**Background**

We supply builders of pallet conveying systems, who fit our vehicles between their own roller stations. They need a driverless rail-guided vehicle with a powered roller deck. It circulates one way round a closed twin-rail loop in a warehouse and exchanges pallets with stations on both sides. We expect to sell 100 a year, to order, each with a 90 degree curve and a straight length of track.

**Goals**

- Carry 2000 kg on an ISO 6780 pallet, 1200 x 1000 mm, moved on and off along its 1200 mm side. The load may measure 1200 x 1200 mm.
- Travel at 90 m/min laden and 120 m/min empty on straights, and at 30 m/min or more in curves. Accelerate at 0.25 m/s² laden.
- Move pallets on and off at 10 m/min or more.
- Stop within 2.5 m when a person stands in its path. An emergency stop must be in reach from either side.
- Stay upright during every hand-over, even if a pallet runs out where no station stands.
- Come off the closed loop by crane for service.

**Constraints**

- Curve radius: 2 m at the middle of the track. The straight is at least 3 m long.
- The stations' rollers lie 720 mm above the floor, within 3 mm.
- Vehicle: at most 2600 mm long, 1700 mm wide and 900 mm high without load, with everything that sticks out. Empty mass at most 1350 kg.
- The plant gives 400 V three-phase anywhere along the loop. The loop runs round the clock.
- Dry, dusty warehouse, 5 to 40 °C.

---

## What the loads come to

At the mass limit the laden vehicle weighs 3350 kg, or 838 kg a wheel. I take rolling resistance as 2 %: 3350 × 9.81 × 0.02 = 0.66 kN. Acceleration adds 3350 × 0.25 = 0.84 kN. At 1.5 m/s that makes 2.2 kW.

The harder case comes at rest, when a pallet leaves over one side and its whole weight lies outside the wheels.

## Getting round a 2 m curve

| Choice | Taken | Alternative | Why it loses |
|---|---|---|---|
| Running gear | two swivelling bogies, 1400 apart | four fixed wheels | they would stand 17° to the outer rail and 26° to the inner: asin(700/2410), asin(700/1590) |
| Driven wheels | one on each bogie, both on the right rail | both wheels of one bogie on a solid axle | the rails' radii are 1590 and 2410, so one wheel must turn 1.5 times as fast |
| Supply | conductor line beside the track | battery | rolling alone takes 0.66 kN × 1.5 m/s = 1 kW, or 24 kWh a day, with no pause to charge |
| Deck drive | one gearmotor, chain loops from roller to roller | a motor in each roller | one roller may bear the whole load, so its own motor would need the full torque |

Four guide rollers at each wheel steer the bogies. They sit close on the driven rail and loose on the other, so the gauge may vary. Driving on one side twists the bogie: 1.9 kN at peak torque × 410 / 300 = 2.6 kN on a guide roller rated for 400 kg.

## Keeping it upright at a station

If the pallet tipped over the end roller, 2000 × (0.675 − 0.41) = 530 kg m would overturn the vehicle, against 1188 × 0.41 = 487 kg m that holds it down. I therefore set both end rollers 4 mm lower than the rest. The pallet then tips on the next roller in, 540 from the middle, and only 260 kg m overturn.

That roller takes the whole load:

- With the pallet against a guide flange, 35 off centre, one 6305 bearing gets 19.6 × (0.5 + 35/1371) = 10.3 kN. Its static rating is 11.6 kN.
- The 89 x 5 tube sees 9.81 kN × (685.5 − 250) / 26.2 cm³ = 163 MPa.
- On a straight, the nearest wheel carries 2000 × 0.95/0.82 × (0.5 + 35/1400) + 297 = 1513 kg, or 14.8 kN.

If no station is there, the pallet reaches the end roller. Eight hooks under the inboard guide rollers run in grooves of the rails, 3 below the roof, and hold the vehicle down. In a curve I estimate 5.7 kN m overturning against 4.4 righting, or 0.45 kN on each of four hooks. Turned half round, they leave the grooves for the crane.

## A short way from roller to rail

The roller ends lie at 700 from the middle, right over the swivels, so the payload hardly bends the frame lengthwise. Across it, the two bolsters at an end share 10.3 kN × 290 mm: 30 MPa in 100 x 80 x 6 tube.

Each bogie is a 160 x 60 x 8 cross link under a 380 mm ball slewing ring. At its cable hole the link sees about 2.25 kN m / 21 cm³ = 107 MPa, hence S355. The axle's 40 mm wheel seat, less its keyway, sees 14.8 kN × 148/4 / 5.4 cm³ = 101 MPa. Between feet 1200 apart, the straight rail sags about 0.5 mm under that wheel.

## Drives and brakes

| Axis | Needs | Has |
|---|---|---|
| Travel, each of 2 | 1.5 kN / 2 × 0.1 m = 75 N m | 95 N m rated, 190 peak, 1.5 kW |
| Deck | 8 % of 19.6 kN × 44.5 mm × 15/17 = 62 N m | 140 N m, 0.75 kW |

A 10 N m brake behind a 10:1 gear gives 1.0 kN at the tread. An empty wheel grips with 297 kg × 9.81 × 0.4 = 1.17 kN, so it does not lock. Two brakes stop the vehicle in 1.8 m laden (3188 × 1.5² / 2 / 2000) and in 1.2 m empty.

The travel gearmotors hang on the axles. Each torque arm lies in the plane of the axle's shoulder, so its force does not bend the 30 mm stub.

## People, power and cables

A laser scanner looks through a slot round the front, and a safety edge below it is the last stop. Emergency stops sit front left and rear right. The collector's lead and the travel motors' cables rise through the ring centres, where the swing only twists them. Two ducts keep the front motor's cables apart from the control and network cables.

Both cabinets are sealed. A filtered fan keeps the rear one, with the inverters, under pressure.

Bought: gearmotors, wheels, slewing rings, bearings, guide rollers, chains, conductor line, collector, controls and sensors.

## Making a hundred a year

No pressing tools pay at this volume, so most pieces are sawn, cut by laser or turned.

| Pieces | Material | Process | What it asks |
|---|---|---|---|
| Frame beams | S235 tube | sawn, welded | ring seats milled after welding |
| Cross link | S355 tube | sawn | plain ends, holes through both walls |
| Wheel boxes, pads, arms, hooks | S235 plate | laser | flat outlines; bearing bores cut in line after welding |
| Axles, eccentric bushes | C45 | turned | steps that fall toward the ends |
| Roller spindles | C45 drawn bar | sawn, tapped | one diameter throughout |
| Roller tubes, caps | S235 | sawn; turned | bearing seats away from the welds |
| Twin sprockets | C45 | turned, milled, hardened | a long lip between weld and teeth |
| Guide flanges, 12 a vehicle | cast steel | investment cast | thin walls, ribs |
| Covers | DC01, 2 mm | laser, rolled or folded | developable shapes |
| Backplates | galvanised DX51D | laser | no coating |
| Rails | 6063-T6 | extruded; curves rolled | one section with groove and slots |

## Assembly and service

The track lengths get their ties and feet on trestles and slide together on dowels. The frame lies on its back while rings and bogies are screwed to its underside. It is then turned over and run on at the open end of the track.

Rollers drop into open slots of the deck channels. Hoods are plugged in last. With the right skirt off, the travel brakes' release levers can be reached.

## Check against the brief

| Target | Verdict |
|---|---|
| 2000 kg, 1200 x 1000 pallet, 1200 x 1200 load | met under static load: roller tubes 163 and bolsters 30 of 235 MPa, links 107 of 355, axles 101 of 305; guides 1070 apart, well 1450. To be worked out and tested: the roller bearings with chain pull and jolts, and the roller spindles' clamped ends. Open: the wheels, with 1513 kg at rest, and more in a curve, against 1300 kg rated at 7 km/h; their maker must give a static rating that covers it, or they must be stronger |
| 90 and 120 m/min | 90 met. 120 open: 191 rpm on a 200 wheel gives it. The empty wheels then run at 7.2 km/h with 297 kg each, against 1300 kg rated at 7 km/h; their maker must allow that speed, or they must be of a faster type |
| 30 m/min in curves | to be tested; I set 40 |
| 0.25 m/s² | met: 75 of 95 N m |
| Transfer 10 m/min | met: 12 |
| Stop in 2.5 m | braking takes 1.8; with reaction time, to be tested |
| Emergency stop from either side | met: one on each side, 710 above the floor |
| Upright at hand-over | met: 260 against 487 kg m; in a curve, where the wheels stand 384 from the middle, 312 against 456 |
| Upright with no station | hooks, to be tested |
| Off by crane | met: four lugs under the hoods, with hooks turned out and collector shoes drawn in |
| 2 m curve, 3 m straight | met: swing 35° for 20.6° needed; 3.6 m |
| Stations 720 ± 3 | met at 720: deck 719.5, end rollers 715.5. The steps of 3.5 up to a station at 723 and of 2.5 up from one at 717 are to be tested |
| 2600 x 1700 x 900 | met: 2344 x 1524 x 785, over safety edge, rear lamps and locks |
| 1350 kg | met: 1188 without pallet stops, for which 162 are left |
| 400 V, round the clock | supply met: 4 kW against 11 kVA behind the 16 A breaker. Life to be tested, once fatigue of links, roller tubes and axles is worked out |
| Dust, 5 to 40 °C | filters and seals to be tested; the cabinets' heat at 40 °C is still to be calculated |
| 100 a year | met: no press tools needed |

One need is missed: to keep the load on board after a fault. The deck has no pallet stops: the drive's brake holds the load and light sensors watch for overhang, but if a chain breaks or the brake fails, 2000 kg could roll off the side. Before release, each side needs a stop that can be lowered only while a station stands opposite. Three things have to be worked out:

- its place: between the end of a centred pallet, at 600, and the end roller, 30 mm are free;
- its lift and lock, and how the sensor that sees a station releases them;
- its strength: besides the blow of a rolling pallet, the deck drive at peak torque can push with up to 250 N m × 17/15 / 44.5 mm = 6.4 kN.

Of these trade-offs, the first and the last stay open:

- The roller bearings have only about a tenth in hand at hand-over. If chain pull and jolts use that up, they need a larger size.
- The rear has no scanner, so the vehicle backs only in manual mode, with a fitter holding an enabling switch.
- The wheels have no springs, so equal wheel loads depend on a level track. I have yet to work out how level it must be for both driven wheels to grip.

design.py (build123d, millimetres) builds the pieces and their assembly, and ends with product, the parts list, where each made piece names the folder of its shop programs. Its other words: bodies: what moves as one, the first standing still; joins: how the copies of a body hold; joints: a tree, each at 0 in the pose drawn; stops: copies that meet at the end of a range; couples: gears, screws, belts and cables; cables: drawn only; order: each copy with the way it comes from, and how far; show: about six seconds of the product at work; stands: false if it is held, hung or bolted down; mounted: what a wall, door or bench holds; carries: the load of its use; yearly: how many are made in a year; spec: the ratings, loads, sizes and flows of such a product; drives: what moves each axis; tools: tool points with their payload; tolerances: datums, sizes and fits that matter, by piece. Part 1 of 6:

FILE: design.py
"""Twin-rail loop pallet vehicle for 2000 kg, with a roller deck, on a quarter curve of its track.

x runs across the vehicle to its left, -y is forward, z is up from the floor.
"""

import math

from build123d import *


# Body and covers
WIDTH, LENGTH, CORNER_R = 1500, 2300, 80
SKIRT_Z, SEAM_Z, TOP_Z = 210, 520, 785
WELL = 1450  # between the two hoods
SHEET, SEAM = 2, 2  # cover sheet; gap between covers
EDGE_BREAK = 0.3  # on the cut edges that a hand meets, where a piece is too large or too thin to tumble
COVER_GAP, PAD_D, HOOD_SLOT = 2, 20, 3  # hoods and sills stand off the frame on soft pads, and their screws sit in short slots
SIDE, END, INNER = WIDTH / 2, LENGTH / 2, WIDTH / 2 - SHEET
HOOD_Z, HOOD_L = SEAM_Z + SEAM / 2, END - WELL / 2
SKIRT_TOP = SEAM_Z - SEAM / 2
RIGHT_SKIRT, LEFT_SKIRT, SKIRT_LIP = 1720, 900, 20
RIGHT_POSTS, LEFT_POSTS = (-840, 0, 840), (-430, 430)
SKIRT_SCREW_Z = (228, 505)
RIGHT_LOCK_Y, LOCK_Z = 490, 385
LEFT_LOCK_Y = 300
HOOD_SCREW_Y, HOOD_SCREW_Z, HOOD_SCREW_X = 747, (538, 720), 430
SILL_SCREW_Y, SILL_SCREW_Z = 680, 545
LAMP_X, LAMP_Z, LAMP_D, LAMP_THREAD = 562, 653, 100, 85
CUP_Y, CUP_Z, CUP_D, CUP_CORNER = 940, 710, 100, 3
ISOLATOR_DEEP, STOP_DEEP = 45, 30  # of the cups; a stop button stands 7 proud for a flat palm, and the second is at the front left
FACET_W, FACET_MOUTH, FACET_Z, FACET_DEEP = 350, 792, 640, 215  # the recess of the screen
FACET_L, FACET_SLOPE = math.hypot(FACET_DEEP, TOP_Z - FACET_Z), math.atan2(TOP_Z - FACET_Z, FACET_DEEP)
SCREEN, SCREEN_CUT = (274, 194), (260, 180)
NICHE_W, NICHE_H, NICHE_Z, NICHE_DEEP = 260, 160, 665, 60  # the recess in the rear face
NICHE_KEY, NICHE_RESET, NICHE_GLAND, NICHE_LASER = *[(95, y) for y in (50, 0, -50)], (-30, 0)
PENDANT, NICHE_PENDANT = (130, 50, 40), (-45, NICHE_GLAND[1])  # the fitter's enabling pendant
SCAN_Z, SCAN_H, SCAN_BACK = 437, 30, 122  # scanner slot, and how far it runs round the sides
SCAN_WEB = 10  # a web at each end of the face holds the strip over the slot while the corners are rolled
EDGE_Z, EDGE_L, EDGE_H, EDGE_PROUD = 262, 1350, 24, 40
EDGE_SCREW_X, EDGE_HOLE, EDGE_LEAD_X = (-480, -160, 160, 480), 7, -605
EYE_Z, EYE_SLOT_X, EYE_SLOT = 757, 635, (218, 16)
EYE_WINDOW = (224, 30, 2)  # closes a slot from inside
PANEL_HOLE, M18_HOLE = 22.3, 18.4  # IEC 60947-5-1, for 22 mm buttons; for round sensors
CLEAR = {5: 5.5, 6: 6.6, 8: 9, 10: 11, 12: 13.5}  # ISO 273 clearance holes
TAP_DRILL, UNDER_THREAD = {10: 8.5, 12: 10.25}, 5

# Track
CURVE_R, CURVE_END, CURVE_ANGLE, STRAIGHT = 2000, -31, 90, 3600
GAUGE, RAIL_W, RAIL_H, RAIL_TOP = 820, 95, 150, 195
RAIL_WALL, RAIL_FOOT_WALL, RAIL_SLOT_Z = 12, 16, (92, 120)
RAIL_Z, RAIL_SCREW_Z = RAIL_TOP - RAIL_H, 72
FLANK_SINK = {6: 7, 8: 9}  # countersinks of the threads in the flanks
GROOVE_Z, GROOVE_H, GROOVE_DEEP, GROOVE_WALL = 143, 18, 20, 10  # in the inboard flank, for the lift hooks
RAIL_GAP, RAIL_DOWEL_L, RAIL_DOWEL_DEEP = 1, 40, 25  # a joint leaves room to grow; two dowels keep its flanks in line
RAIL_DOWEL_SLIP = 8.2  # drilled: both dowels go in, and the flanks step by 0.2 at most
RAIL_CORNER, RAIL_DOWELS = 16, [(s * (RAIL_W / 2 - 11), RAIL_H - 11) for s in (-1, 1)]  # they sit in the thick upper corners
CURVE_TIES = [9 + 18 * k for k in range(5)]
STRAIGHT_TIES = [240 + 600 * k for k in range(6)]
STRAIGHT_FEET, CURVE_FEET = [1200 * k for k in (3, 2, 1)], [18 * k for k in range(6)]  # a foot carries each rail joint
FLOOR_PLATE, SADDLE, FOOT_STUD_X, SADDLE_SCREW_Y = (250, 90, 12), (170, 70, 10), 68, 20
FOOT_STUD_L, ANCHOR_X, ANCHOR_SLOT = 60, 103, 14
TIE, TIE_WALL, TIE_Z = 40, 4, 90
TIE_ANGLE_T, FLANK_GAP = 5, 0.05  # a flat bracket stands this far off a hollow flank
LINE_OFF, LINE_T, LINE_Z, LINE_H = 125, 20, 60, 64  # conductor line: its open face from the rail's middle
HANGER_T, HANGER_W, JAW_T, JAW_BARB = 8, 30, 3, 0.8
ANCHOR_Y, ANCHOR_W, LINE_JOINT_L = 2450, 60, 100  # the clamp that fixes the line lengthwise; the connector between two lengths
RAIL_BOND_Y = -100  # where the track is bonded to the line's earth pole
STRAP_END, STRAP_BOW = 90, 22  # an earth wire bridges each rail joint, so far from the rails' ends, in a bow that lets them slide
RAIL_LUG_PALM, RAIL_LUG_END = 2, (24, 0, 3.75)  # its ring terminals
POLE_Z, POLE_GROOVE = [68 + 16 * k for k in range(4)], (10, 6)
TAPE_H, TAPE_T = 25, 0.2  # barcode tape, on the outer flank of the left rail

# Bogies
SWIVEL_Y, SWING = 700, 35
WHEEL_D, WHEEL_W, TREAD_T = 200, 80, 15
HUB_L, WHEEL_RECESS_D = 60, 140
AXLE_D, COLLAR_D, WAIST_D, JOURNAL_D, STUB_D = 40, 46, 38, 35, 30
AXLE_Z = RAIL_TOP + WHEEL_D / 2
BOX_GAP, CHEEK_T, BOX_L, BOX_T = 96, 15, 250, 12
BOX_W = BOX_GAP + 2 * CHEEK_T
BOX_TOP = AXLE_Z + WHEEL_D / 2 + 3
BOX_SCREWS, BOX_DOWELS = [(x, y) for x in (-28, 28) for y in (-103, 103)], [(0, -103), (0, 103)]
DOWEL_PRESS, DOWEL_SLIP = 7.98, 8.02  # reamed, for ISO 8734 dowels
UNIT_PILOT, UNIT_PCD, AXLE_SLOT = 90, 110, COLLAR_D + 2  # flange unit UCFC207; the wheel drops out of the cheeks with its axle
UNIT_RING, AXLE_FLOAT = BOX_W / 2 - 6.5, 2  # where a flange unit's inner ring begins; the inboard one stands clear of its shoulder
JOURNAL_END, AXLE_END, STUB_END = 104, 134, 241  # from the wheel's middle
WHEEL_KEY, STUB_KEY, STUB_KEY_Z = (12, 8, 50, 5), (8, 7, 50, 4), AXLE_END + 60  # DIN 6885: width, height, length, depth in the shaft
HUB_KEYWAY = 3.3  # DIN 6885, depth in the hub
GEAR_L, ARM_T, ARM_R, ARM_PCD, BUSH_D, BUSH_L = 120, 10, 102, 94, 30, 35
ARM_Z = AXLE_END + 5 - ARM_T  # the arm lies on the gear case's wheel side, in the plane of the axle's shoulder
LUG_T, LUG_W, LUG_UNDER = 15, 50, 18
GUIDE_Y, GUIDE_D, GUIDE_H, GUIDE_Z = 150, 125, 40, 153  # the drive's peak torque puts 2.6 kN on a roller
GUIDE_BORE, GUIDE_RING, ECCENTRIC = 20, 32, 1.5  # two bearings 6204; the bush's throw
GUIDE_X = RAIL_W / 2 + GUIDE_D / 2 + 2.5  # set close, a pair has 2 of play on a straight and 1 in a curve
GUIDE_RING_Z = GUIDE_Z + (GUIDE_H - GUIDE_RING) / 2
CARRIER_W, CARRIER_T, CARRIER_Z = 44, 20, 210
BUSH_SHOULDER_D, BUSH_COLLAR_D, BUSH_FLATS, BUSH_FLAT_H = 28, 36, 32, 12
BUSH_THREAD, CARRIER_HOLE = 19, 12.5  # depth of the thread in each end of a bush; the hole for the bolt that clamps it from above
# A hook under each inboard guide roller runs 3 below the roof of the rail's groove. With 2000 kg over an end roller, in a curve,
# 5700 N m overturn and 4400 N m right the vehicle: four hooks take 0.45 kN each, and 1.45 kN at 1.5 times that load
HOOK_R, HOOK_FLAT, HOOK_T = 80, 25, 10
WIPER_T, WIPER_SCREW_X, WIPER_SLEEVE = 6, 25, (10, 6.4, 5)  # the sleeves limit the squeeze of the rubber
LINK_W, LINK_H, LINK_WALL, LINK_HOLE = 160, 60, 8, 100
LINK_Z, GLAND_PLATE_T = BOX_TOP + 2 * BOX_T, 6
LINK_ACCESS, LINK_EARTH_X = 22, 110  # holes for the ring screws that lie over the link; the earth screw under it
BOND_X, BOND_SAG = 38, 14  # the earth wire hangs in a bow under the link, and rises so far from the swivel's axis
PLATE_D, PLATE_BORE, PLATE_T, PILOT_H = 290, 190, 16, 4  # ring plate
PLATE_CLAMPS = [(x, y) for x in (-35, 35) for y in (-95, 95)]
RING_OD, RING_RACE, RING_ID, RING_H, RING_STEP = 380, 300, 220, 32, 8  # slewing ring
RING_INNER_PCD, RING_OUTER_PCD, RING_SCREWS = 260, 350, 12
RING_Z = LINK_Z + LINK_H + PLATE_T
DROP_T, DROP_W, DROP_OUT, DROP_SCREW = 6, 110, 133, (38, 92)  # brackets of collector and reader
DROP_KNEE, DROP_TOP = 75, 112  # above the axle
COLLECTOR_LEG, POLE_CAP, POLE_CAP_X = 66, (14, 10, 5), 42  # a column of terminal caps stands on each side of the collector's bracket
COLLECTOR_Z, READER_Z, DROP_HOLE_Y, DROP_SLOT = 92, 139, 25, 12  # the barcode tape runs below the guide rollers; both units are set for height in slots
SHOE_X, SHOE_L, SHOE_IN, SHOE_OUT, SHOE_FLOAT = 80, 60, 15, 10, 12  # two shoes to a pole; their strokes from where the curve holds them
SWIVEL_R = GAUGE / 2 + math.sqrt((CURVE_R - GAUGE / 2) ** 2 - GUIDE_Y ** 2)  # the guide rollers ride a chord of the right rail
SWIVEL = math.degrees(math.asin(SWIVEL_Y / SWIVEL_R))
CURVE_X = -math.sqrt(SWIVEL_R ** 2 - SWIVEL_Y ** 2)

# Frame
FRAME_Z, BEAM_H, BEAM_W, BEAM_WALL, BOLSTER_W, BOLSTER_WALL = 490, 80, 80, 8, 100, 6
FRAME_TOP = FRAME_Z + BEAM_H
EDGE_BEAM_W, EDGE_BEAM_WALL, END_RAIL_L = 40, 6, 1280  # side beams and end rails
POST_T, POST_W, HOOD_POST_W, POST_Z, HOOD_POST_Z = 6, 80, 36, 215, (420, 565, 736)
FRAME_X, SKIRT_POST_T = INNER - COVER_GAP - POST_T, POST_T + COVER_GAP
SEAT_L, SEAT_W, SEAT_T, SEAT_RECESS, SEAT_BORE = 500, 420, 20, 3, 280
RING_PILOT_D, SEAT_CLAMPS = RING_OD + 0.4, [(x, y) for x in (-215, 215) for y in (-175, 175)]
SEAT_Z = RING_Z + RING_STEP + RING_H - SEAT_RECESS
INNER_BOLSTER_Y, OUTER_BOLSTER_Y = (SWIVEL_Y + s * (SEAT_W + BOLSTER_W) / 2 for s in (-1, 1))
FRAME_Y = OUTER_BOLSTER_Y + BOLSTER_W / 2
BEAM_X = (-530, -(SEAT_L + BEAM_W) / 2, (SEAT_L + BEAM_W) / 2, 530)
END_RAIL_Y = END - SHEET - COVER_GAP - EDGE_BEAM_W / 2
STUB_L, LONG_L = END_RAIL_Y - EDGE_BEAM_W / 2 - FRAME_Y, 2 * INNER_BOLSTER_Y - BOLSTER_W
VENT_D = 7  # lets air out of a welded tube
STOP_D, STOP_L, SLEEVE_D, SLEEVE_L = 30, 56, 40, 36
STOP_X = ((OUTER_BOLSTER_Y - SWIVEL_Y) * math.cos(math.radians(SWING)) - (LINK_W + SLEEVE_D) / 2) / math.sin(math.radians(SWING))
TAB, TAB_SCREW, TAB_SLOT, TAB_X, TAB_Y = (50, 44, 5), EDGE_BEAM_W / 2 + COVER_GAP, 7, 585, (560, 930)  # tabs inside the end covers
SKIRT_BRACKET_Y = 250  # each skirt rests on the side beam by two brackets
LIFTING_LUG, LIFTING_EYE, LIFTING_X = (60, 85, 15), 26, 575  # under the hoods, for four 1 t shackles
BUMPER, BUMPER_GAP = (1330, 40, 10), 1  # a bar backs each end cover, at the height of the safety edge
STRUT_X, STRUT_W, STRUT_T, STRUT_Y = (-650, 0, 650), 50, 10, 950
PLUG_HEAD, PLUG_DEEP = 5, 13  # of the tube ends

# Deck
CHAIN_PITCH, CHAIN_ROLLER, CHAIN_PLATE, CHAIN_INSIDE, CHAIN_WIDE = 15.875, 10.16, 14.7, 9.65, 16.6  # ISO 606 10B-1
TEETH, TIP_D, TOOTH_W, TOOTH_SEAT = 17, 93, 9, 5.2
DRIVE_TEETH, LOOP_LINKS, DRIVE_LINKS = 15, 34, 60
ROLLERS, ROLLER_D, ROLLER_WALL, ROLLER_Z = 11, 89, 5, 675
ROLLER_PITCH = (LOOP_LINKS - TEETH) / 2 * CHAIN_PITCH
# Both end rollers lie lower than a station may be (3), so that a pallet tips off the next roller in, 0.13 m outside the wheels,
# and the lift hooks stay idle. That roller then bears up to the whole load
END_DROP = 4
END_TILT = math.degrees(math.asin(END_DROP / ROLLER_PITCH))
END_X, END_Z = (ROLLERS - 3) / 2 * ROLLER_PITCH + math.sqrt(ROLLER_PITCH ** 2 - END_DROP ** 2), ROLLER_Z - END_DROP
ROLLER_AT = [(-END_X, END_Z), *[((k - (ROLLERS - 1) / 2) * ROLLER_PITCH, ROLLER_Z) for k in range(1, ROLLERS - 1)], (END_X, END_Z)]
DECK_Z = ROLLER_Z + ROLLER_D / 2
FLANGE_D, FLANGE_W, FLANGE_Y, FLANGE_LEAD = 140, 25, 535, 10  # they guide a pallet 1000 wide, whose load may be 1200 wide
FLANGE_WALL, FLANGE_RIBS, FLANGE_BEVEL = 4, 10, 1.5
WEB_Y, CHANNEL_T, CHANNEL_L, CHANNEL_TOP, LIP_Y, LIP_TOP = 700, 5, 1480, 705, 643, 620
PAN_TOP = FRAME_TOP + SHEET
CHANNEL_SCREW_Y, PAN_SCREW_X = 672, 450
CHANNEL_SLOT, SPINDLE_SLOT = 3, 12.5  # the channels are set 1 wider than the spindles, whose bolts drop into open slots and draw the webs in
SPINDLE_D, BEARING_D, BEARING_W, ROLLER_BORE = 25, 62, 17, 54
BEARING_Y, SPACER_D, SPACER_L = 694, 32, 5.5
SHOULDER_Y = BEARING_Y - BEARING_W
DISTANCE_D, DISTANCE_WALL, DISTANCE_PLAY = 30, 2, 1  # the tube between the inner rings is short of them, so that the bearings are not pinched
CAP_Y, CAP_T, CAP_NECK_D, SPIGOT_L = BEARING_Y + 1, 35, 76, 18  # the cap's neck keeps its bearing seat 17 from the weld
TUBE_Y = (CAP_T - CAP_Y, 620)
ROW_Y, SPROCKET_HUB_D = (663, 685), 68  # the two rows of chain
CAP_LIP, SPROCKET_LIP = 4, 29  # the sprocket's long lip keeps the weld's heat from its hardened teeth
GUARD_Y, GUARD_TOP, GUARD_LOW, GUARD_SCREW_Z, GUARD_GAP = LIP_Y - 2 * SHEET, 737, 590, 606, 3
GUARD_SCREW_X = [(ROLLER_AT[k][0] + ROLLER_AT[k + 1][0]) / 2 for k in (0, 3, 6, 9)]
GUARD_BLOCK, GUARD_BLOCK_Z = (58, 46, 8), 597  # a block closes each end of the rear channel and takes a screw of the guard
DOCK_PLATE, DOCK_Y = (50, 44, 3), 675  # a plate closes each end of the front channel and holds the sensor that sees a station
DOCK_LEAD_X, DOCK_LEAD_Y, DOCK_LEAD_Z = 640, 674, 545  # where that sensor's lead goes down through channel and pan
CHAIN_WINDOW = (595, 722)  # where the drive chain passes pan and channel
MOTOR_X, MOTOR_Y, MOTOR_PLATE_T, MOTOR_SLIDE = 610, 630, 12, 16
MOTOR_FLANGE_D, MOTOR_PCD, MOTOR_SPIGOT = 140, 115, 95  # IEC 60072 FT115
SLIDE, SLIDE_SCREWS = (176, 140, 12), [(x, y) for x in (-74, 74) for y in (-30, 30)]  # the motor's slide is clamped outside the chain's case
MOTOR_PLATE_Y, MOTOR_WINDOW = MOTOR_Y + SLIDE[2], 104  # the window clears the heads of the flange's screws
JACK_LUG, JACK_Y, JACK_Z, JACK_L = (40, 32, 12), 19, 80, 35  # the screw that tensions the drive chain
MOTOR_LEAD, LEAD_HOLE = (565, 455), 40  # the motor cable's hole in its plate
CASE_W, CASE_LOW, CASE_GAP, CASE_POSTS, CASE_POST_D = 115, 66, 4, (75, 190), 16  # the case round the drive chain
CASE_DEEP = WEB_Y - MOTOR_PLATE_Y - MOTOR_PLATE_T

# Electrics
BACKPLATE_T, BACKPLATE_Y, BACKPLATE_W = 3, (731, 1144), 1488  # 4 inside the hood all round
SEAL_W, SEAL_H, SEAL_BITE = 18, 6, 1.5  # a hood slides down over the seal round its backplate, and presses what overhangs in by a quarter
BACKPLATE_TOP, BACKPLATE_SCREW_X = FRAME_TOP + BACKPLATE_T, 610
DIN_Y, DIN_L, DIN_SCREW_X, DIN_H = 885, 1120, (-380, 0, 380), 7.5
DIN_UNITS = {  # (width, length, height, wire entries, fins), front 0 or rear 1, places along the rail
    "Supply terminals": ((60, 70, 50, 3, 0), 1, [25]),
    "Breaker": ((72, 90, 70, 2, 0), 1, [510]),
    "Contactor": ((54, 90, 90, 2, 0), 1, [410, 320]),
    "Distribution block": ((100, 70, 50, 4, 0), 1, [210]),
    "Deck inverter": ((72, 142, 138, 3, 5), 1, [105]),
    "Stop relay": ((45, 100, 114, 4, 0), 1, [-31]),
    "Deck relay": ((22.5, 100, 114, 2, 0), 1, [276]),
    "Travel inverter": ((105, 142, 158, 4, 7), 1, [-240, -110]),
    "Power supply": ((60, 124, 117, 2, 4), 1, [-360]),
    "Rear terminals": ((140, 70, 45, 7, 0), 1, [-485]),
    "Front terminals": ((140, 70, 45, 7, 0), 0, [470]),
    "Safety relay": ((135, 100, 114, 6, 0), 0, [320]),
    "PLC": ((130, 100, 75, 4, 8), 0, [170]),
    "Ethernet switch": ((80, 100, 90, 4, 0), 0, [-130]),
    "Radio client": ((46, 110, 100, 2, 0), 0, [-260]),
}
RISER, RISER_X, RISER_Y, CENTRE_RISER_Y, END_RISER_Y = (130, 70), -650, 840, 780, 1077  # cable ways in the backplates
TRUNKS = {  # the cables from one cabinet to the other: diameter, duct, place across and up in it, place in both risers
    "feedback": (8, 0, (-8, 0), (-42, 14)),
    "motor": (10, 0, (8, 0), (-28, -14)),
    "Ethernet": (6, 1, (-12, 0), (-15, 14)),
    "stop relay": (6, 1, (-12, 12), (-3, -14)),
    "deck relay": (6, 1, (0, 0), (9, 14)),
    "contactors": (6, 1, (0, 12), (21, -14)),
    "safety": (8, 1, (12, 12), (33, 14)),
    "24 V": (10, 1, (12, 0), (46, -10)),
}
LEAD_BUSH, POWER_BUSH, PAN_BUSH, LEAD_ROOM = (16, 6), (20, 10), (12, 6), 0.4  # sealing grommets: the hole in the plate, the thickest cable
SWIVEL_LEADS, CLAMP_SCREW_X, CLAMP_H = [(x, CENTRE_RISER_Y + 12 - x / 2) for x in (-24, 0, 24, 44)], 74, 12  # the cables of a bogie and its earth wire
EYE_X, EYE_Y, EYE_T = (715, 585), 764, 3
EYE_DIP = 6  # degrees: they look down at the pallet's runner, which has no gaps, and meet it 8 to 16 above the rollers
RESISTOR_X, RESISTOR_Y, RESISTOR_SPAN, RESISTOR_LEAD_X = 470, 1059, 200, 615  # they hang in the open, under the rear backplate
FAN_AT, GRILLE = (-150, RESISTOR_Y), (7, 7, 11)  # it draws through a filter and keeps the rear cabinet under pressure; slots, width and pitch
OUTLET_AT, OUTLET_D, FILTER_T = (190, RESISTOR_Y), 80, 12  # the air leaves through a second filter
ISOLATOR_X, ISOLATOR_T, ISOLATOR_FOOT = INNER - COVER_GAP - ISOLATOR_DEEP, 3, [(-24, y) for y in (-48, 88)]  # its bracket, on the rear backplate
HOOD_BOX, HOOD_BOX_X, HOOD_BOX_Z, HOOD_BOX_STUD = (120, 80, 40), (420, -420), 690, 69  # gathers the leads of the front and the rear hood
AERIAL_AT, AERIAL_PLATE = (672, -150, SKIRT_Z + 2), (50, 4)  # the whole rod hangs below the left skirt
FRAME_STUD, HOOD_STUD, LUG_PALM, LUG_END = (BEAM_X[1], CENTRE_RISER_Y), (380, 700), 1.7, (18, 0, 2.75)  # earth studs and their ring terminals
CLINCH_HOLE = 6.4  # for self-clinching nuts M5
DUCT_X, DUCT, DUCT_L = (-678, -630), 40, 1120  # power and signal duct
SCANNER, SCANNER_Y, SCANNER_PLATE_T, SCANNER_PLATE_X = 80, 1105, 4, 70
TRAY_Z, TRAY_BACK, TRAY_FLANGE, TRAY_SCREW_Y, TRAY_SCREW_X = 424, 100, 168, 990, (-500, -100, 100, 500)  # behind the scanner slot
SCANNER_SCREWS, SCANNER_GLAND = [(x, 25) for x in (-28, 28)], (0, 28)

# Load
PALLET, PALLET_Y, BIN, BIN_Y = (1200, 1000, 150), 25, (1000, 900, 795), -10  # ISO 6780 pallet

X, Y, Z = Vector(1, 0, 0), Vector(0, 1, 0), Vector(0, 0, 1)
UP, DOWN = (Align.CENTER, Align.CENTER, Align.MIN), (Align.CENTER, Align.CENTER, Align.MAX)
BOTH = (-1, 1)


# ---------------------------------------------------------------- sketches and features that many pieces share

def holes(d, depth, way, points):
    """Round holes that enter at the points and run along way."""
    with Locations(*[Plane(tuple(p), z_dir=way).location for p in points]):
        Cylinder(d / 2, depth, align=UP, mode=Mode.SUBTRACT)


def tapped(d, depth, way, point):
    """A blind thread and the drilled hole under it."""
    holes(d, depth, way, [point])
    holes(TAP_DRILL[d], depth + UNDER_THREAD, way, [point])


def slots(apart, d, depth, way, along, points):
    """Slotted holes that enter at the points and run along way."""
    with BuildSketch(*[Plane(tuple(p), x_dir=along, z_dir=way) for p in points]) as sketch:
        SlotCenterToCenter(apart, d)
    extrude(sketch.sketch, depth, dir=way, mode=Mode.SUBTRACT)


def lead_in(d, size, z, way):
    """The chamfer of a bore on the z axis, which enters at z and runs up (1) or down (-1)."""
    revolve(half_section([(0, z), (d / 2 + size, z), (d / 2, z + way * size), (0, z + way * size)]), Axis.Z, mode=Mode.SUBTRACT)


def circle_of(d, count, start=0.0):
    return [(d / 2 * math.cos(a), d / 2 * math.sin(a)) for a in (math.radians(start + k * 360 / count) for k in range(count))]


def at_height(points, z):
    return [(x, y, z) for x, y in points]


def outline(points, plane=Plane.XY):
    with BuildSketch(plane) as sketch:
        with BuildLine():
            Polyline(*points, close=True)
        make_face()
    return sketch.sketch


def half_section(points):
    """Points (radius, z), to be revolved about z."""
    return outline(points, Plane.XZ)


def box_section(w, h, wall):
    """Hollow section along x, EN 10219."""
    with BuildSketch(Plane.YZ) as section:
        RectangleRounded(w, h, 2 * wall)
        RectangleRounded(w - 2 * wall, h - 2 * wall, wall, mode=Mode.SUBTRACT)
    return section.sketch


def strip(points, t, r, plane=Plane.XY):
    """Sheet of thickness t, seen on edge: it lies left of the path and is bent with inside radius r at each corner."""
    path = [Vector(*p) for p in points]
    left = [Z.cross((b - a).normalized()) for a, b in zip(path, path[1:])]
    other = [p + n * t for p, n in zip(path, [left[0], *((a + b) / (1 + a.dot(b)) for a, b in zip(left, left[1:])), left[-1]])]
    with BuildSketch(plane) as sketch:
        add(outline(path + other[::-1]))
        for k in range(1, len(path) - 1):
            outside, inside = (path[k], other[k]) if left[k - 1].cross(left[k]).Z > 0 else (other[k], path[k])
            fillet(sketch.vertices().sort_by_distance(inside)[0], r)
            fillet(sketch.vertices().sort_by_distance(outside)[0], r + t)
    return sketch.sketch


def break_edges(sheet, size, t=SHEET):
    """Chamfers the outline and the large cut-outs of a sheet on both sides. Size 0 leaves the blank as the laser cuts it."""
    cut = [face for face in sheet.faces() if 2 * face.area <= t * sum(edge.length for edge in face.edges())]
    skin = [edge for face in sheet.faces() if face not in cut for wire in face.wires() if wire.length > 100 for edge in wire.edges()]
    if size:
        chamfer([edge for face in cut for edge in face.edges() if edge in skin], size)


def keyway(d, key, z):
    """A shaft's keyway on its +x side, DIN 6885."""
    wide, _, long, deep = key
    with BuildSketch(Plane.YZ.offset(d / 2 - deep)) as slot:
        with Locations((0, z)):
            SlotOverall(long, wide, rotation=90)
    return slot.sketch


def pitch_radius(teeth):
    return CHAIN_PITCH / 2 / math.sin(math.pi / teeth)


def tooth_gap(teeth, tip_d, seat):
    """One side of a gap on +x, ISO 606: the seat's end, a point on the flank, the flank's end past the tips, and the flank's radius."""
    flank, span, p = 0.12 * CHAIN_ROLLER * (teeth + 2), math.radians(70 - 45 / teeth), pitch_radius(teeth)
    out = Vector(-math.cos(span), math.sin(span))
    end, centre = X * p + out * seat, X * p + out * (seat + flank)
    r = tip_d / 2 + 0.3
    turn = math.atan2(centre.Y, centre.X) - math.acos((centre.length ** 2 + r ** 2 - flank ** 2) / (2 * centre.length * r))
    tip = Vector(math.cos(turn), math.sin(turn)) * r
    return end, centre + ((end + tip) / 2 - centre).normalized() * flank, tip, flank


def tooth_gaps(teeth, tip_d, seat, z):
    end, on, tip, _ = tooth_gap(teeth, tip_d, seat)
    flip = lambda p: (p.X, -p.Y)
    with BuildSketch() as gap:
        with BuildLine():
            ThreePointArc(end, (pitch_radius(teeth) - seat, 0), flip(end))
            ThreePointArc(flip(end), flip(on), flip(tip))
            Polyline(flip(tip), (tip_d / 2 + 2, -tip.Y), (tip_d / 2 + 2, tip.Y), tip)
            ThreePointArc(tip, on, end)
        make_face()
    with BuildSketch(Plane.XY.offset(z)) as gaps:
        with PolarLocations(0, teeth):
            add(gap.sketch)
    return gaps.sketch


def chain_centres(n1, n2, links):
    """The distance between two sprockets that a loop of so many links fits."""
    c = (links - (n1 + n2) / 2) / 2 * CHAIN_PITCH
    for _ in range(5):
        a = math.asin((pitch_radius(n1) - pitch_radius(n2)) / c)
        c = (links - n1 * (0.5 + a / math.pi) - n2 * (0.5 - a / math.pi)) * CHAIN_PITCH / 2 / math.cos(a)
    return c


def chain_pins(n1, n2, links, gap):
    """The pins of a loop round sprockets at the origin and on +x; the first has a tooth gap at that angle."""
    r1, r2, c = pitch_radius(n1), pitch_radius(n2), chain_centres(n1, n2, links)
    a = math.degrees(math.asin((r1 - r2) / c))
    run, wrap = c * math.cos(math.radians(a)) / CHAIN_PITCH, n2 * (0.5 - a / 180)
    way = lambda degrees: X.rotate(Axis.Z, degrees)
    pins = []
    for s in ((90 - a - gap) * n1 / 360 % 1 + k for k in range(links)):
        if s < run:
            pins.append(way(90 - a) * r1 + way(-a) * s * CHAIN_PITCH)
        elif s < run + wrap:
            pins.append(X * c + way(90 - a - (s - run) * 360 / n2) * r2)
        elif s < 2 * run + wrap:
            pins.append(X * c + way(a - 90) * r2 - way(a) * (s - run - wrap) * CHAIN_PITCH)
        else:
            pins.append(way(a - 90 - (s - 2 * run - wrap) * 360 / n1) * r1)
    return pins


DRIVE_C = chain_centres(TEETH, DRIVE_TEETH, DRIVE_LINKS)
MOTOR_Z = END_Z - math.sqrt(DRIVE_C ** 2 - (END_X - MOTOR_X) ** 2)
DRIVE_ANGLE = math.degrees(math.atan2(END_Z - MOTOR_Z, MOTOR_X - END_X))  # from the end roller to the motor
DRIVE_PINS = chain_pins(TEETH, DRIVE_TEETH, DRIVE_LINKS, -90 - DRIVE_ANGLE)


# ---------------------------------------------------------------- frame

def make_side_beam():
    with BuildPart() as beam:
        extrude(box_section(EDGE_BEAM_W, BEAM_H, EDGE_BEAM_WALL), FRAME_Y, both=True)
        holes(6, EDGE_BEAM_WALL, Z, [(s * y, 0, -BEAM_H / 2) for y in TAB_Y for s in BOTH])  # M6, cover tabs
    return beam.part


def make_inner_bolster():
    with BuildPart() as beam:
        extrude(box_section(BOLSTER_W, BEAM_H, BOLSTER_WALL), FRAME_X, both=True)
        holes(6, BOLSTER_WALL, -Z, [(s * PAN_SCREW_X, 0, BEAM_H / 2) for s in BOTH])  # M6, deck pan
        holes(6, BOLSTER_WALL, Z, [(x, 0, -BEAM_H / 2) for x in DUCT_X])  # M6, ducts
    return beam.part


def make_outer_bolster():
    with BuildPart() as beam:
        extrude(box_section(BOLSTER_W, BEAM_H, BOLSTER_WALL), FRAME_X, both=True)
        holes(6, BOLSTER_WALL, -Z, [(s * BACKPLATE_SCREW_X, 0, BEAM_H / 2) for s in BOTH])  # M6, backplate
        holes(6, BOLSTER_WALL, Z, [(x, TRAY_SCREW_Y - OUTER_BOLSTER_Y, -BEAM_H / 2) for x in TRAY_SCREW_X])  # M6, scanner tray
    return beam.part


def make_seat_beam():
    with BuildPart() as beam:
        extrude(box_section(BEAM_W, BEAM_H, BEAM_WALL), SEAT_W / 2, both=True)
        holes(8, BEAM_WALL, -Z, [(CHANNEL_SCREW_Y - SWIVEL_Y, 0, BEAM_H / 2)])  # M8, deck channel
    return beam.part


def tie_beam(length):
    with BuildPart() as beam:
        extrude(box_section(BEAM_W, BEAM_H, BEAM_WALL), length / 2, both=True)
        holes(VENT_D, BEAM_WALL, Z, [(0, 0, -BEAM_H / 2)])
    return beam.part


def make_long_beam():
    return tie_beam(LONG_L)


def make_stub_beam():
    return tie_beam(STUB_L)


def make_end_rail():
    with BuildPart() as rail:
        extrude(box_section(EDGE_BEAM_W, BEAM_H, EDGE_BEAM_WALL), END_RAIL_L / 2, both=True)
        holes(6, EDGE_BEAM_WALL, Y, [(s * HOOD_SCREW_X, -EDGE_BEAM_W / 2, HOOD_SCREW_Z[0] - FRAME_Z - BEAM_H / 2) for s in BOTH])  # M6, hood
        holes(6, EDGE_BEAM_WALL, -Z, [(s * BACKPLATE_SCREW_X, 0, BEAM_H / 2) for s in BOTH])  # M6, backplate
        holes(6, EDGE_BEAM_WALL, Z, [(s * x, 0, -BEAM_H / 2) for x in (TAB_X, SCANNER_PLATE_X) for s in BOTH])  # M6, cover tabs and scanner
    return rail.part


def make_ring_seat():
    with BuildPart() as seat:
        Box(SEAT_L, SEAT_W, SEAT_T, align=UP)
        holes(SEAT_BORE, SEAT_T, Z, [(0, 0, 0)])
        holes(CLEAR[8], SEAT_T, Z, at_height(SEAT_CLAMPS, 0))  # hold the upturned frame on the mill's risers
        holes(RING_PILOT_D, SEAT_RECESS, Z, [(0, 0, 0)])  # pilot of the slewing ring
        lead_in(RING_PILOT_D, 1, 0, 1)
        holes(12, SEAT_T, Z, at_height(circle_of(RING_OUTER_PCD, RING_SCREWS, 15), 0))  # M12
    return seat.part


def make_stop_pin():
    with BuildPart() as pin:
        Cylinder(STOP_D / 2, STOP_L, align=UP)
    return pin.part


def make_stop_buffer():
    with BuildPart() as sleeve:
        Cylinder(SLEEVE_D / 2, SLEEVE_L, align=UP)
        holes(STOP_D + 0.1, SLEEVE_L, Z, [(0, 0, 0)])
    return sleeve.part


def make_skirt_post():
    with BuildPart() as post:
        Box(POST_W, SKIRT_TOP - POST_Z, SKIRT_POST_T, align=(Align.CENTER, Align.MIN, Align.CENTER))
        holes(6, SKIRT_POST_T, Z, [(0, z - POST_Z, -SKIRT_POST_T / 2) for z in SKIRT_SCREW_Z])  # M6
    return post.part


def make_hood_post(edge=EDGE_BREAK):
    low, step, high = (z - HOOD_POST_Z[0] for z in HOOD_POST_Z)
    half, sill = HOOD_POST_W / 2, SILL_SCREW_Y - HOOD_SCREW_Y
    with BuildPart() as post:
        extrude(outline([(sill - half, low), (half, low), (half, high), (-half, high), (-half, step), (sill - half, step)]), POST_T / 2, both=True)
        fillet(post.edges().filter_by(Axis.Z), 4)
        screws = [*[(0, z) for z in HOOD_SCREW_Z], (sill, SILL_SCREW_Z)]
        holes(6, POST_T, Z, [(x, z - HOOD_POST_Z[0], -POST_T / 2) for x, z in screws])  # M6, hood and sill
        break_edges(post, edge, POST_T)
    return post.part


def make_lifting_lug():
    """Origin on the middle of the edge that is welded to the bolster."""
    wide, high, thick = LIFTING_LUG
    with BuildPart() as lug:
        with BuildSketch():
            Rectangle(wide, high - wide / 2, align=(Align.CENTER, Align.MIN))
            with Locations((0, high - wide / 2)):
                Circle(wide / 2)
                Circle(LIFTING_EYE / 2, mode=Mode.SUBTRACT)
        extrude(amount=thick / 2, both=True)
    return lug.part


def make_motor_plate(edge=EDGE_BREAK):
    """Origin on the deck motor's shaft; the slots let the motor's slide drop to tension the chain."""
    half, top = FRAME_X - EDGE_BEAM_W - MOTOR_X, FRAME_Z - MOTOR_Z
    flank, reach, head = BEAM_X[-1] + BEAM_W / 2 - MOTOR_X, CHAIN_WINDOW[1] - MOTOR_X, FRAME_TOP - SEAM - MOTOR_Z  # the head closes the chain's case
    with BuildPart() as plate:
        with BuildSketch() as sketch:
            add(outline([(-half, -80), (half, -80), (half, top), (reach, top), (reach, head), (flank, head), (flank, top), (-half, top)]))
            fillet(sketch.vertices().group_by(Axis.Y)[0], 15)
            RectangleRounded(MOTOR_WINDOW, MOTOR_WINDOW + MOTOR_SLIDE, 10, mode=Mode.SUBTRACT)
            with Locations(*SLIDE_SCREWS):
                SlotCenterToCenter(MOTOR_SLIDE, CLEAR[8], rotation=90, mode=Mode.SUBTRACT)
            with Locations((MOTOR_LEAD[0] - MOTOR_X, MOTOR_LEAD[1] - MOTOR_Z)):
                Circle(LEAD_HOLE / 2, mode=Mode.SUBTRACT)
        extrude(amount=MOTOR_PLATE_T / 2, both=True)
        break_edges(plate, edge, MOTOR_PLATE_T)
    return plate.part


def slide_blank(bore):
    with BuildPart() as blank:
        with BuildSketch():
            RectangleRounded(*SLIDE[:2], 10)
            Circle(bore / 2, mode=Mode.SUBTRACT)
        extrude(amount=SLIDE[2])
    return blank.part


def make_motor_slide():
    """Origin on the face of the deck motor's flange."""
    with BuildPart() as slide:
        add(slide_blank(MOTOR_SPIGOT))  # H8, for the spigot of a flange FT115
        lead_in(MOTOR_SPIGOT, 0.5, 0, 1)
        holes(CLEAR[8], SLIDE[2], Z, at_height(circle_of(MOTOR_PCD, 4, 45), 0))
        holes(8, SLIDE[2], Z, at_height(SLIDE_SCREWS, 0))  # M8
    return slide.part


def make_case_post():
    with BuildPart() as post:
        Cylinder(CASE_POST_D / 2, CASE_DEEP, align=DOWN)
        holes(6, 12, -Z, [(0, 0, 0)])  # M6
        holes(5, 16, -Z, [(0, 0, 0)])
    return post.part


def make_jack_lug():
    """Origin under its screw, which presses the deck motor's flange down against the pull of the chain."""
    with BuildPart() as lug:
        with Locations((0, JACK_Y)):
            Box(*JACK_LUG, align=(Align.CENTER, Align.MAX, Align.MIN))
        fillet(lug.edges().filter_by(Axis.Z).group_by(Axis.Y)[0], 6)
        holes(8, JACK_LUG[2], Z, [(0, 0, 0)])  # M8
    return lug.part


BUMPER_Y = END - SHEET - BUMPER_GAP - BUMPER[2]


def make_bumper_strut():
    """Origin on the middle of the edge that is welded under the bolster; +x points to the bar."""
    half, nose, bar = STRUT_W / 2, BUMPER_Y - STRUT_Y, EDGE_Z - FRAME_Z
    low, high = bar - BUMPER[1] / 2 + 2, bar + BUMPER[1] / 2 - 2
    with BuildPart() as strut:
        with BuildSketch() as sketch:
            add(outline([(-half, 0), (-half, low), (nose, low), (nose, high), (half, high + 15), (half, 0)]))
            fillet([sketch.vertices().sort_by_distance(corner)[0] for corner in ((-half, low, 0), (half, high + 15, 0))], 25)
        extrude(amount=STRUT_T / 2, both=True)
    return strut.part


def make_bumper_bar(edge=EDGE_BREAK):
    """Origin on the middle of its back."""
    with BuildPart() as bar:
        Box(*BUMPER, align=UP)
        holes(16, BUMPER[2], Z, [(x, 0, 0) for x in (*EDGE_SCREW_X, EDGE_LEAD_X)])  # clear the screw heads and the lead of the safety edge
        break_edges(bar, edge, BUMPER[2])
    return bar.part


def make_aerial_plate():
    """Hangs from the side beam. Origin under its foot, on the aerial's axis."""
    wide, thick = AERIAL_PLATE
    beam = FRAME_X - EDGE_BEAM_W - AERIAL_AT[0]
    with BuildPart() as plate:
        extrude(strip([(-20, 0), (beam, 0), (beam, FRAME_Z - 20 - AERIAL_AT[2])], thick, thick, Plane.XZ), wide / 2, both=True)
        holes(12.4, thick, Z, [(0, 0, 0)])
    return plate.part


# ---------------------------------------------------------------- bogies

def make_cross_link():
    with BuildPart() as link:
        extrude(box_section(LINK_W, LINK_H, LINK_WALL), (GAUGE + BOX_W) / 2, both=True)
        holes(LINK_HOLE, LINK_H, Z, [(0, 0, -LINK_H / 2)])  # cable way on the swivel's axis
        holes(LINK_ACCESS, LINK_H, Z, [(x, y, -LINK_H / 2) for x, y in circle_of(RING_INNER_PCD, RING_SCREWS, 15) if abs(y) < LINK_W / 2])
        holes(6, LINK_WALL, Z, [(LINK_EARTH_X, 0, -LINK_H / 2)])  # M6, earth screw, with a bare patch round it
    return link.part


def make_gland_plate():
    """Closes the end of a cross link that a cable enters."""
    with BuildPart() as plate:
        with BuildSketch():
            RectangleRounded(LINK_W - LINK_WALL, LINK_H - LINK_WALL, 1.5 * LINK_WALL)
        extrude(amount=GLAND_PLATE_T)
        holes(16, GLAND_PLATE_T, Z, [(0, 0, 0)])  # M16 x 1.5, cable gland
    return plate.part


PILOT_R = RING_ID / 2 - 0.1
RING_PLATE_TOP = [(PILOT_R - 1, PLATE_T + PILOT_H), (PILOT_R, PLATE_T + PILOT_H - 1), (PILOT_R, PLATE_T), (PLATE_D / 2, PLATE_T)]


def make_ring_plate():
    with BuildPart() as plate:
        revolve(half_section([(PLATE_BORE / 2, 0), (PLATE_BORE / 2, PLATE_T + PILOT_H), *RING_PLATE_TOP, (PLATE_D / 2, 0)]), Axis.Z)
        holes(CLEAR[12], PLATE_T, Z, at_height(circle_of(RING_INNER_PCD, RING_SCREWS, 15), 0))
        holes(CLEAR[6], PLATE_T + PILOT_H, Z, at_height(PLATE_CLAMPS, 0))  # hold the welded link on the mill's table
    return plate.part


def box_plate(screw_d, dowel_d):
    with BuildPart() as plate:
        Box(BOX_W, BOX_L, BOX_T, align=UP)
        holes(screw_d, BOX_T, Z, at_height(BOX_SCREWS, 0))
        holes(dowel_d, BOX_T, Z, at_height(BOX_DOWELS, 0))
    return plate.part


def make_link_pad():
    return box_plate(CLEAR[12], DOWEL_SLIP)


def make_box_top():
    return box_plate(12, DOWEL_PRESS)


def make_torque_lug():
    """Origin on the torque arm's screw."""
    with BuildPart() as lug:
        with Locations((0, -LUG_UNDER)):
            Box(LUG_W, LINK_Z - AXLE_Z - ARM_R + LUG_UNDER, LUG_T, align=(Align.CENTER, Align.MIN, Align.CENTER))
        fillet(lug.edges().filter_by(Axis.Z).group_by(Axis.Y)[0], 12)
        holes(12, LUG_T, Z, [(0, 0, -LUG_T / 2)])  # M12
    return lug.part


def cheek_blank(bore):
    ledge, toe, belly = CARRIER_Z + CARRIER_T - AXLE_Z, GUIDE_Y + 15, GUIDE_Y - CARRIER_W / 2
    half = [(belly - 25, ledge - 15), (belly - 10, ledge), (toe, ledge), (toe, ledge + 20), (BOX_L / 2 - 5, BOX_TOP - AXLE_Z)]
    with BuildPart() as blank:
        with BuildSketch():
            add(outline(half + [(-x, y) for x, y in half[::-1]]))
            Circle(bore / 2, mode=Mode.SUBTRACT)
            Rectangle(AXLE_SLOT, WHEEL_D, align=(Align.CENTER, Align.MAX), mode=Mode.SUBTRACT)
        extrude(amount=CHEEK_T / 2, both=True)
    return blank.part


def make_box_cheek():
    """Origin on the axle; +z is the outer face."""
    with BuildPart() as cheek:
        add(cheek_blank(UNIT_PILOT))  # H8, for the pilot of a flange unit UCFC207
        lead_in(UNIT_PILOT, 0.5, CHEEK_T / 2, -1)
        holes(12, CHEEK_T, Z, at_height(circle_of(UNIT_PCD, 4, 45), -CHEEK_T / 2))  # M12
        holes(8, CHEEK_T, Z, [(s * DROP_SCREW[0], DROP_SCREW[1], -CHEEK_T / 2) for s in BOTH])  # M8, drop bracket
    return cheek.part


def make_roller_carrier():
    with BuildPart() as carrier:
        with BuildSketch():
            SlotCenterToCenter(2 * GUIDE_X, CARRIER_W)
        extrude(amount=CARRIER_T)
        holes(CARRIER_HOLE, CARRIER_T, Z, [(s * GUIDE_X, 0, 0) for s in BOTH])  # bolts of the guide rollers
        wiper = [(s * WIPER_SCREW_X, -CARRIER_W / 2, CARRIER_T / 2) for s in BOTH]
        holes(6, 12, Y, wiper)  # M6
        holes(5, 16, Y, wiper)
    return carrier.part


def make_rail_wiper():
    """Origin between its screws."""
    with BuildPart() as wiper:
        with BuildSketch():
            with Locations((0, CARRIER_T / 2)):
                RectangleRounded(RAIL_W, CARRIER_Z + CARRIER_T - RAIL_TOP - 1, 2, align=(Align.CENTER, Align.MAX))
        extrude(amount=WIPER_T)
        holes(WIPER_SLEEVE[0] + 0.4, WIPER_T, Z, [(s * WIPER_SCREW_X, 0, 0) for s in BOTH])
    return wiper.part


def make_wiper_strip():
    with BuildPart() as clamp:
        with BuildSketch():
            RectangleRounded(RAIL_W - 10, CARRIER_T - 2, 3)
        extrude(amount=SHEET)
        holes(CLEAR[6], SHEET, Z, [(s * WIPER_SCREW_X, 0, 0) for s in BOTH])
    return clamp.part


CORE_R = WHEEL_D / 2 - TREAD_T
CORE_RIM = [(CORE_R - 1, WHEEL_W / 2), (CORE_R, WHEEL_W / 2 - 1)]
CORE_DISH = [(WHEEL_RECESS_D / 2 + 3, WHEEL_W / 2), (WHEEL_RECESS_D / 2 - 7, HUB_L / 2), (AXLE_D / 2 + 1, HUB_L / 2), (AXLE_D / 2, HUB_L / 2 - 1)]


def make_wheel_core():
    half = CORE_RIM[::-1] + CORE_DISH
    with BuildPart() as core:
        revolve(half_section(half + [(r, -z) for r, z in half[::-1]]), Axis.Z)  # bore 40 H7
        Box(AXLE_D / 2 + HUB_KEYWAY, WHEEL_KEY[0], WHEEL_W, align=(Align.MIN, Align.CENTER, Align.CENTER), mode=Mode.SUBTRACT)
    return core.part


def make_wheel_tread():
    half = [(CORE_R, WHEEL_W / 2 - 1), (WHEEL_D / 2 - 3, WHEEL_W / 2 - 1), (WHEEL_D / 2, WHEEL_W / 2 - 4)]
    with BuildPart() as tread:
        revolve(half_section(half + [(r, -z) for r, z in half[::-1]]), Axis.Z)
    return tread.part


SEAT_R, JOURNAL_R, STUB_R = AXLE_D / 2 + 0.02, JOURNAL_D / 2 - 0.01, STUB_D / 2 - 0.01  # r6 in the wheel; g6, as bearings and gearmotor slide on
AXLE_OUTBOARD = [(JOURNAL_R - 1, -JOURNAL_END), (JOURNAL_R, 1 - JOURNAL_END), (JOURNAL_R, -UNIT_RING), (COLLAR_D / 2, -UNIT_RING)]
AXLE_WAIST = [(JOURNAL_R, UNIT_RING - AXLE_FLOAT), (WAIST_D / 2, UNIT_RING - AXLE_FLOAT), (WAIST_D / 2, HUB_L / 2 + 4),
              (SEAT_R, HUB_L / 2), (SEAT_R, -HUB_L / 2), (COLLAR_D / 2, -HUB_L / 2)]
IDLER_INBOARD = [(JOURNAL_R - 1, JOURNAL_END), (JOURNAL_R, JOURNAL_END - 1), *AXLE_WAIST]
DRIVEN_INBOARD = [(STUB_R - 1, STUB_END), (STUB_R, STUB_END - 1), (STUB_R, AXLE_END), (JOURNAL_R - 0.5, AXLE_END), (JOURNAL_R, AXLE_END - 1), *AXLE_WAIST]
AXLE_THREAD = 24


def make_idler_axle():
    with BuildPart() as axle:
        revolve(half_section([(0, -JOURNAL_END), *AXLE_OUTBOARD, *IDLER_INBOARD[::-1], (0, JOURNAL_END)]), Axis.Z)
        extrude(keyway(AXLE_D, WHEEL_KEY, 0), AXLE_D / 2, mode=Mode.SUBTRACT)
    return axle.part


def make_driven_axle():
    with BuildPart() as axle:
        revolve(half_section([(0, -JOURNAL_END), *AXLE_OUTBOARD, *DRIVEN_INBOARD[::-1], (0, STUB_END)]), Axis.Z)
        extrude(keyway(AXLE_D, WHEEL_KEY, 0), AXLE_D / 2, mode=Mode.SUBTRACT)
        extrude(keyway(STUB_D, STUB_KEY, STUB_KEY_Z), STUB_D / 2, mode=Mode.SUBTRACT)
        tapped(12, AXLE_THREAD, -Z, (0, 0, STUB_END))
    return axle.part

def sleeve(outside, bore, length):
    with BuildPart() as ring:
        Cylinder(outside / 2, length, align=UP)
        holes(bore, length, Z, [(0, 0, 0)])
        chamfer(ring.edges().filter_by(GeomType.CIRCLE), 0.4)
    return ring.part


AXLE_WASHER, GUIDE_WASHER = (42, 13, 8), (BUSH_SHOULDER_D, 10.5, 8)  # thick, as each bridges a bore


def make_axle_washer():
    return sleeve(*AXLE_WASHER)


def make_guide_washer():
    return sleeve(*GUIDE_WASHER)


BUSH_TOP = CARRIER_Z - GUIDE_RING_Z
BUSH_PROFILE = [(GUIDE_BORE / 2 - 0.5, 0.5), (GUIDE_BORE / 2 - 0.005, 1), (GUIDE_BORE / 2 - 0.005, GUIDE_RING), (BUSH_SHOULDER_D / 2, GUIDE_RING),
                (BUSH_SHOULDER_D / 2, GUIDE_RING + 2), (BUSH_COLLAR_D / 2, GUIDE_RING + 6), (BUSH_COLLAR_D / 2, BUSH_TOP)]


def make_eccentric_bush():
    """Carries a guide roller; turned by its flats about the bolt that clamps it from above, it sets the roller's play on the rail."""
    with BuildPart() as bush:
        revolve(half_section([(0, BUSH_PROFILE[0][1]), *BUSH_PROFILE, (0, BUSH_TOP)]), Axis.Z)
        with Locations(*[(0, s * (BUSH_FLATS + BUSH_COLLAR_D) / 2, BUSH_TOP) for s in BOTH]):
            Box(BUSH_COLLAR_D, BUSH_COLLAR_D, BUSH_FLAT_H, align=DOWN, mode=Mode.SUBTRACT)
        tapped(12, BUSH_THREAD, -Z, (ECCENTRIC, 0, BUSH_TOP))
        tapped(10, BUSH_THREAD, Z, (0, 0, BUSH_PROFILE[0][1]))  # on the bearings' axis, for the washer that holds their inner rings
    return bush.part


HOOK_SINK = 22.4  # for the head of ISO 10642 M10


def make_lift_hook():
    """Origin on the face that lies on the washer. With its flat turned to the rail, it lets a crane lift the vehicle off."""
    with BuildPart() as hook:
        with BuildSketch() as sketch:
            Circle(HOOK_R)
            split(bisect_by=Plane.YZ.offset(HOOK_FLAT), keep=Keep.BOTTOM)
            fillet(sketch.vertices().group_by(Axis.X)[-1], 10)
        extrude(amount=HOOK_T)
        holes(GUIDE_WASHER[1], HOOK_T, Z, [(0, 0, 0)])
        lead_in(GUIDE_WASHER[1], (HOOK_SINK - GUIDE_WASHER[1]) / 2, HOOK_T, -1)
    return hook.part


def make_torque_arm():
    """Origin on the axle, the eye on +x."""
    hub, eye = ARM_PCD / 2 + 15, BUSH_D / 2 + 7
    lean = math.acos((hub - eye) / ARM_R)
    with BuildPart() as arm:
        with BuildSketch():
            with BuildLine():
                a, b = (hub * math.cos(lean), hub * math.sin(lean)), (ARM_R + eye * math.cos(lean), eye * math.sin(lean))
                ThreePointArc(a, (-hub, 0), (a[0], -a[1]))
                Line((a[0], -a[1]), (b[0], -b[1]))
                ThreePointArc((b[0], -b[1]), (ARM_R + eye, 0), b)
                Line(b, a)
            make_face()
        extrude(amount=ARM_T)
        holes(60, ARM_T, Z, [(0, 0, 0)])
        holes(CLEAR[8], ARM_T, Z, at_height(circle_of(ARM_PCD, 4, 45), 0))
        holes(BUSH_D, ARM_T, Z, [(ARM_R, 0, 0)])  # H7, for the rubber bush
    return arm.part


def drop_bracket(unit_z):
    """Origin on the cheek's outer face at the axle; +x points outboard."""
    path = [(0, DROP_TOP), (0, DROP_KNEE - DROP_T), (DROP_OUT, DROP_KNEE - DROP_T), (DROP_OUT, unit_z - AXLE_Z - 30)]
    with BuildPart() as bracket:
        extrude(strip(path, DROP_T, DROP_T, Plane.XZ), DROP_W / 2, both=True)
        holes(CLEAR[8], DROP_T, X, [(0, s * DROP_SCREW[0], DROP_SCREW[1]) for s in BOTH])
        slots(DROP_SLOT, CLEAR[6], DROP_T, X, Z, [(DROP_OUT, s * DROP_HOLE_Y, unit_z - AXLE_Z) for s in BOTH])
    return bracket.part


def make_collector_bracket(edge=EDGE_BREAK):
    with BuildPart() as bracket:
        add(drop_bracket(COLLECTOR_Z))
        with BuildSketch(Plane.YZ.offset(DROP_OUT)):
            with Locations(*[(s * (COLLECTOR_LEG + DROP_W) / 2, 0) for s in BOTH]):
                RectangleRounded(DROP_W, AXLE_Z, 12, align=(Align.CENTER, Align.MAX))
        extrude(amount=DROP_T, mode=Mode.SUBTRACT)
        break_edges(bracket, edge, DROP_T)
    return bracket.part


def make_reader_bracket():
    return drop_bracket(READER_Z)


# ---------------------------------------------------------------- deck

def make_deck_pan(edge=EDGE_BREAK):
    """The floor of the well, with a sill folded down on each side. Origin on the frame's top."""
    drop = SEAM_Z + SEAM / 2 - FRAME_TOP
    with BuildPart() as pan:
        extrude(strip([(SIDE, drop), (SIDE, SHEET), (-SIDE, SHEET), (-SIDE, drop)], SHEET, SHEET, Plane.XZ), WELL / 2 - 1, both=True)
        holes(CLEAR[6], SHEET, Z, [(s * PAN_SCREW_X, e * INNER_BOLSTER_Y, 0) for s in BOTH for e in BOTH])
        holes(CLEAR[12], SHEET, Z, [(x, e * CHANNEL_SCREW_Y, 0) for x in BEAM_X for e in BOTH])
        holes(PAN_BUSH[0], SHEET, Z, [(s * DOCK_LEAD_X, -DOCK_LEAD_Y, 0) for s in BOTH])
        for s in BOTH:
            slots(HOOD_SLOT, CLEAR[6], SHEET, X * s, Y, [(s * INNER, e * SILL_SCREW_Y, SILL_SCREW_Z - FRAME_TOP) for e in BOTH])
        with BuildSketch():
            with Locations((sum(CHAIN_WINDOW) / 2, ROW_Y[1])):
                RectangleRounded(CHAIN_WINDOW[1] - CHAIN_WINDOW[0], 36, 4)
        extrude(amount=SHEET, mode=Mode.SUBTRACT)
        break_edges(pan, edge)
    return pan.part
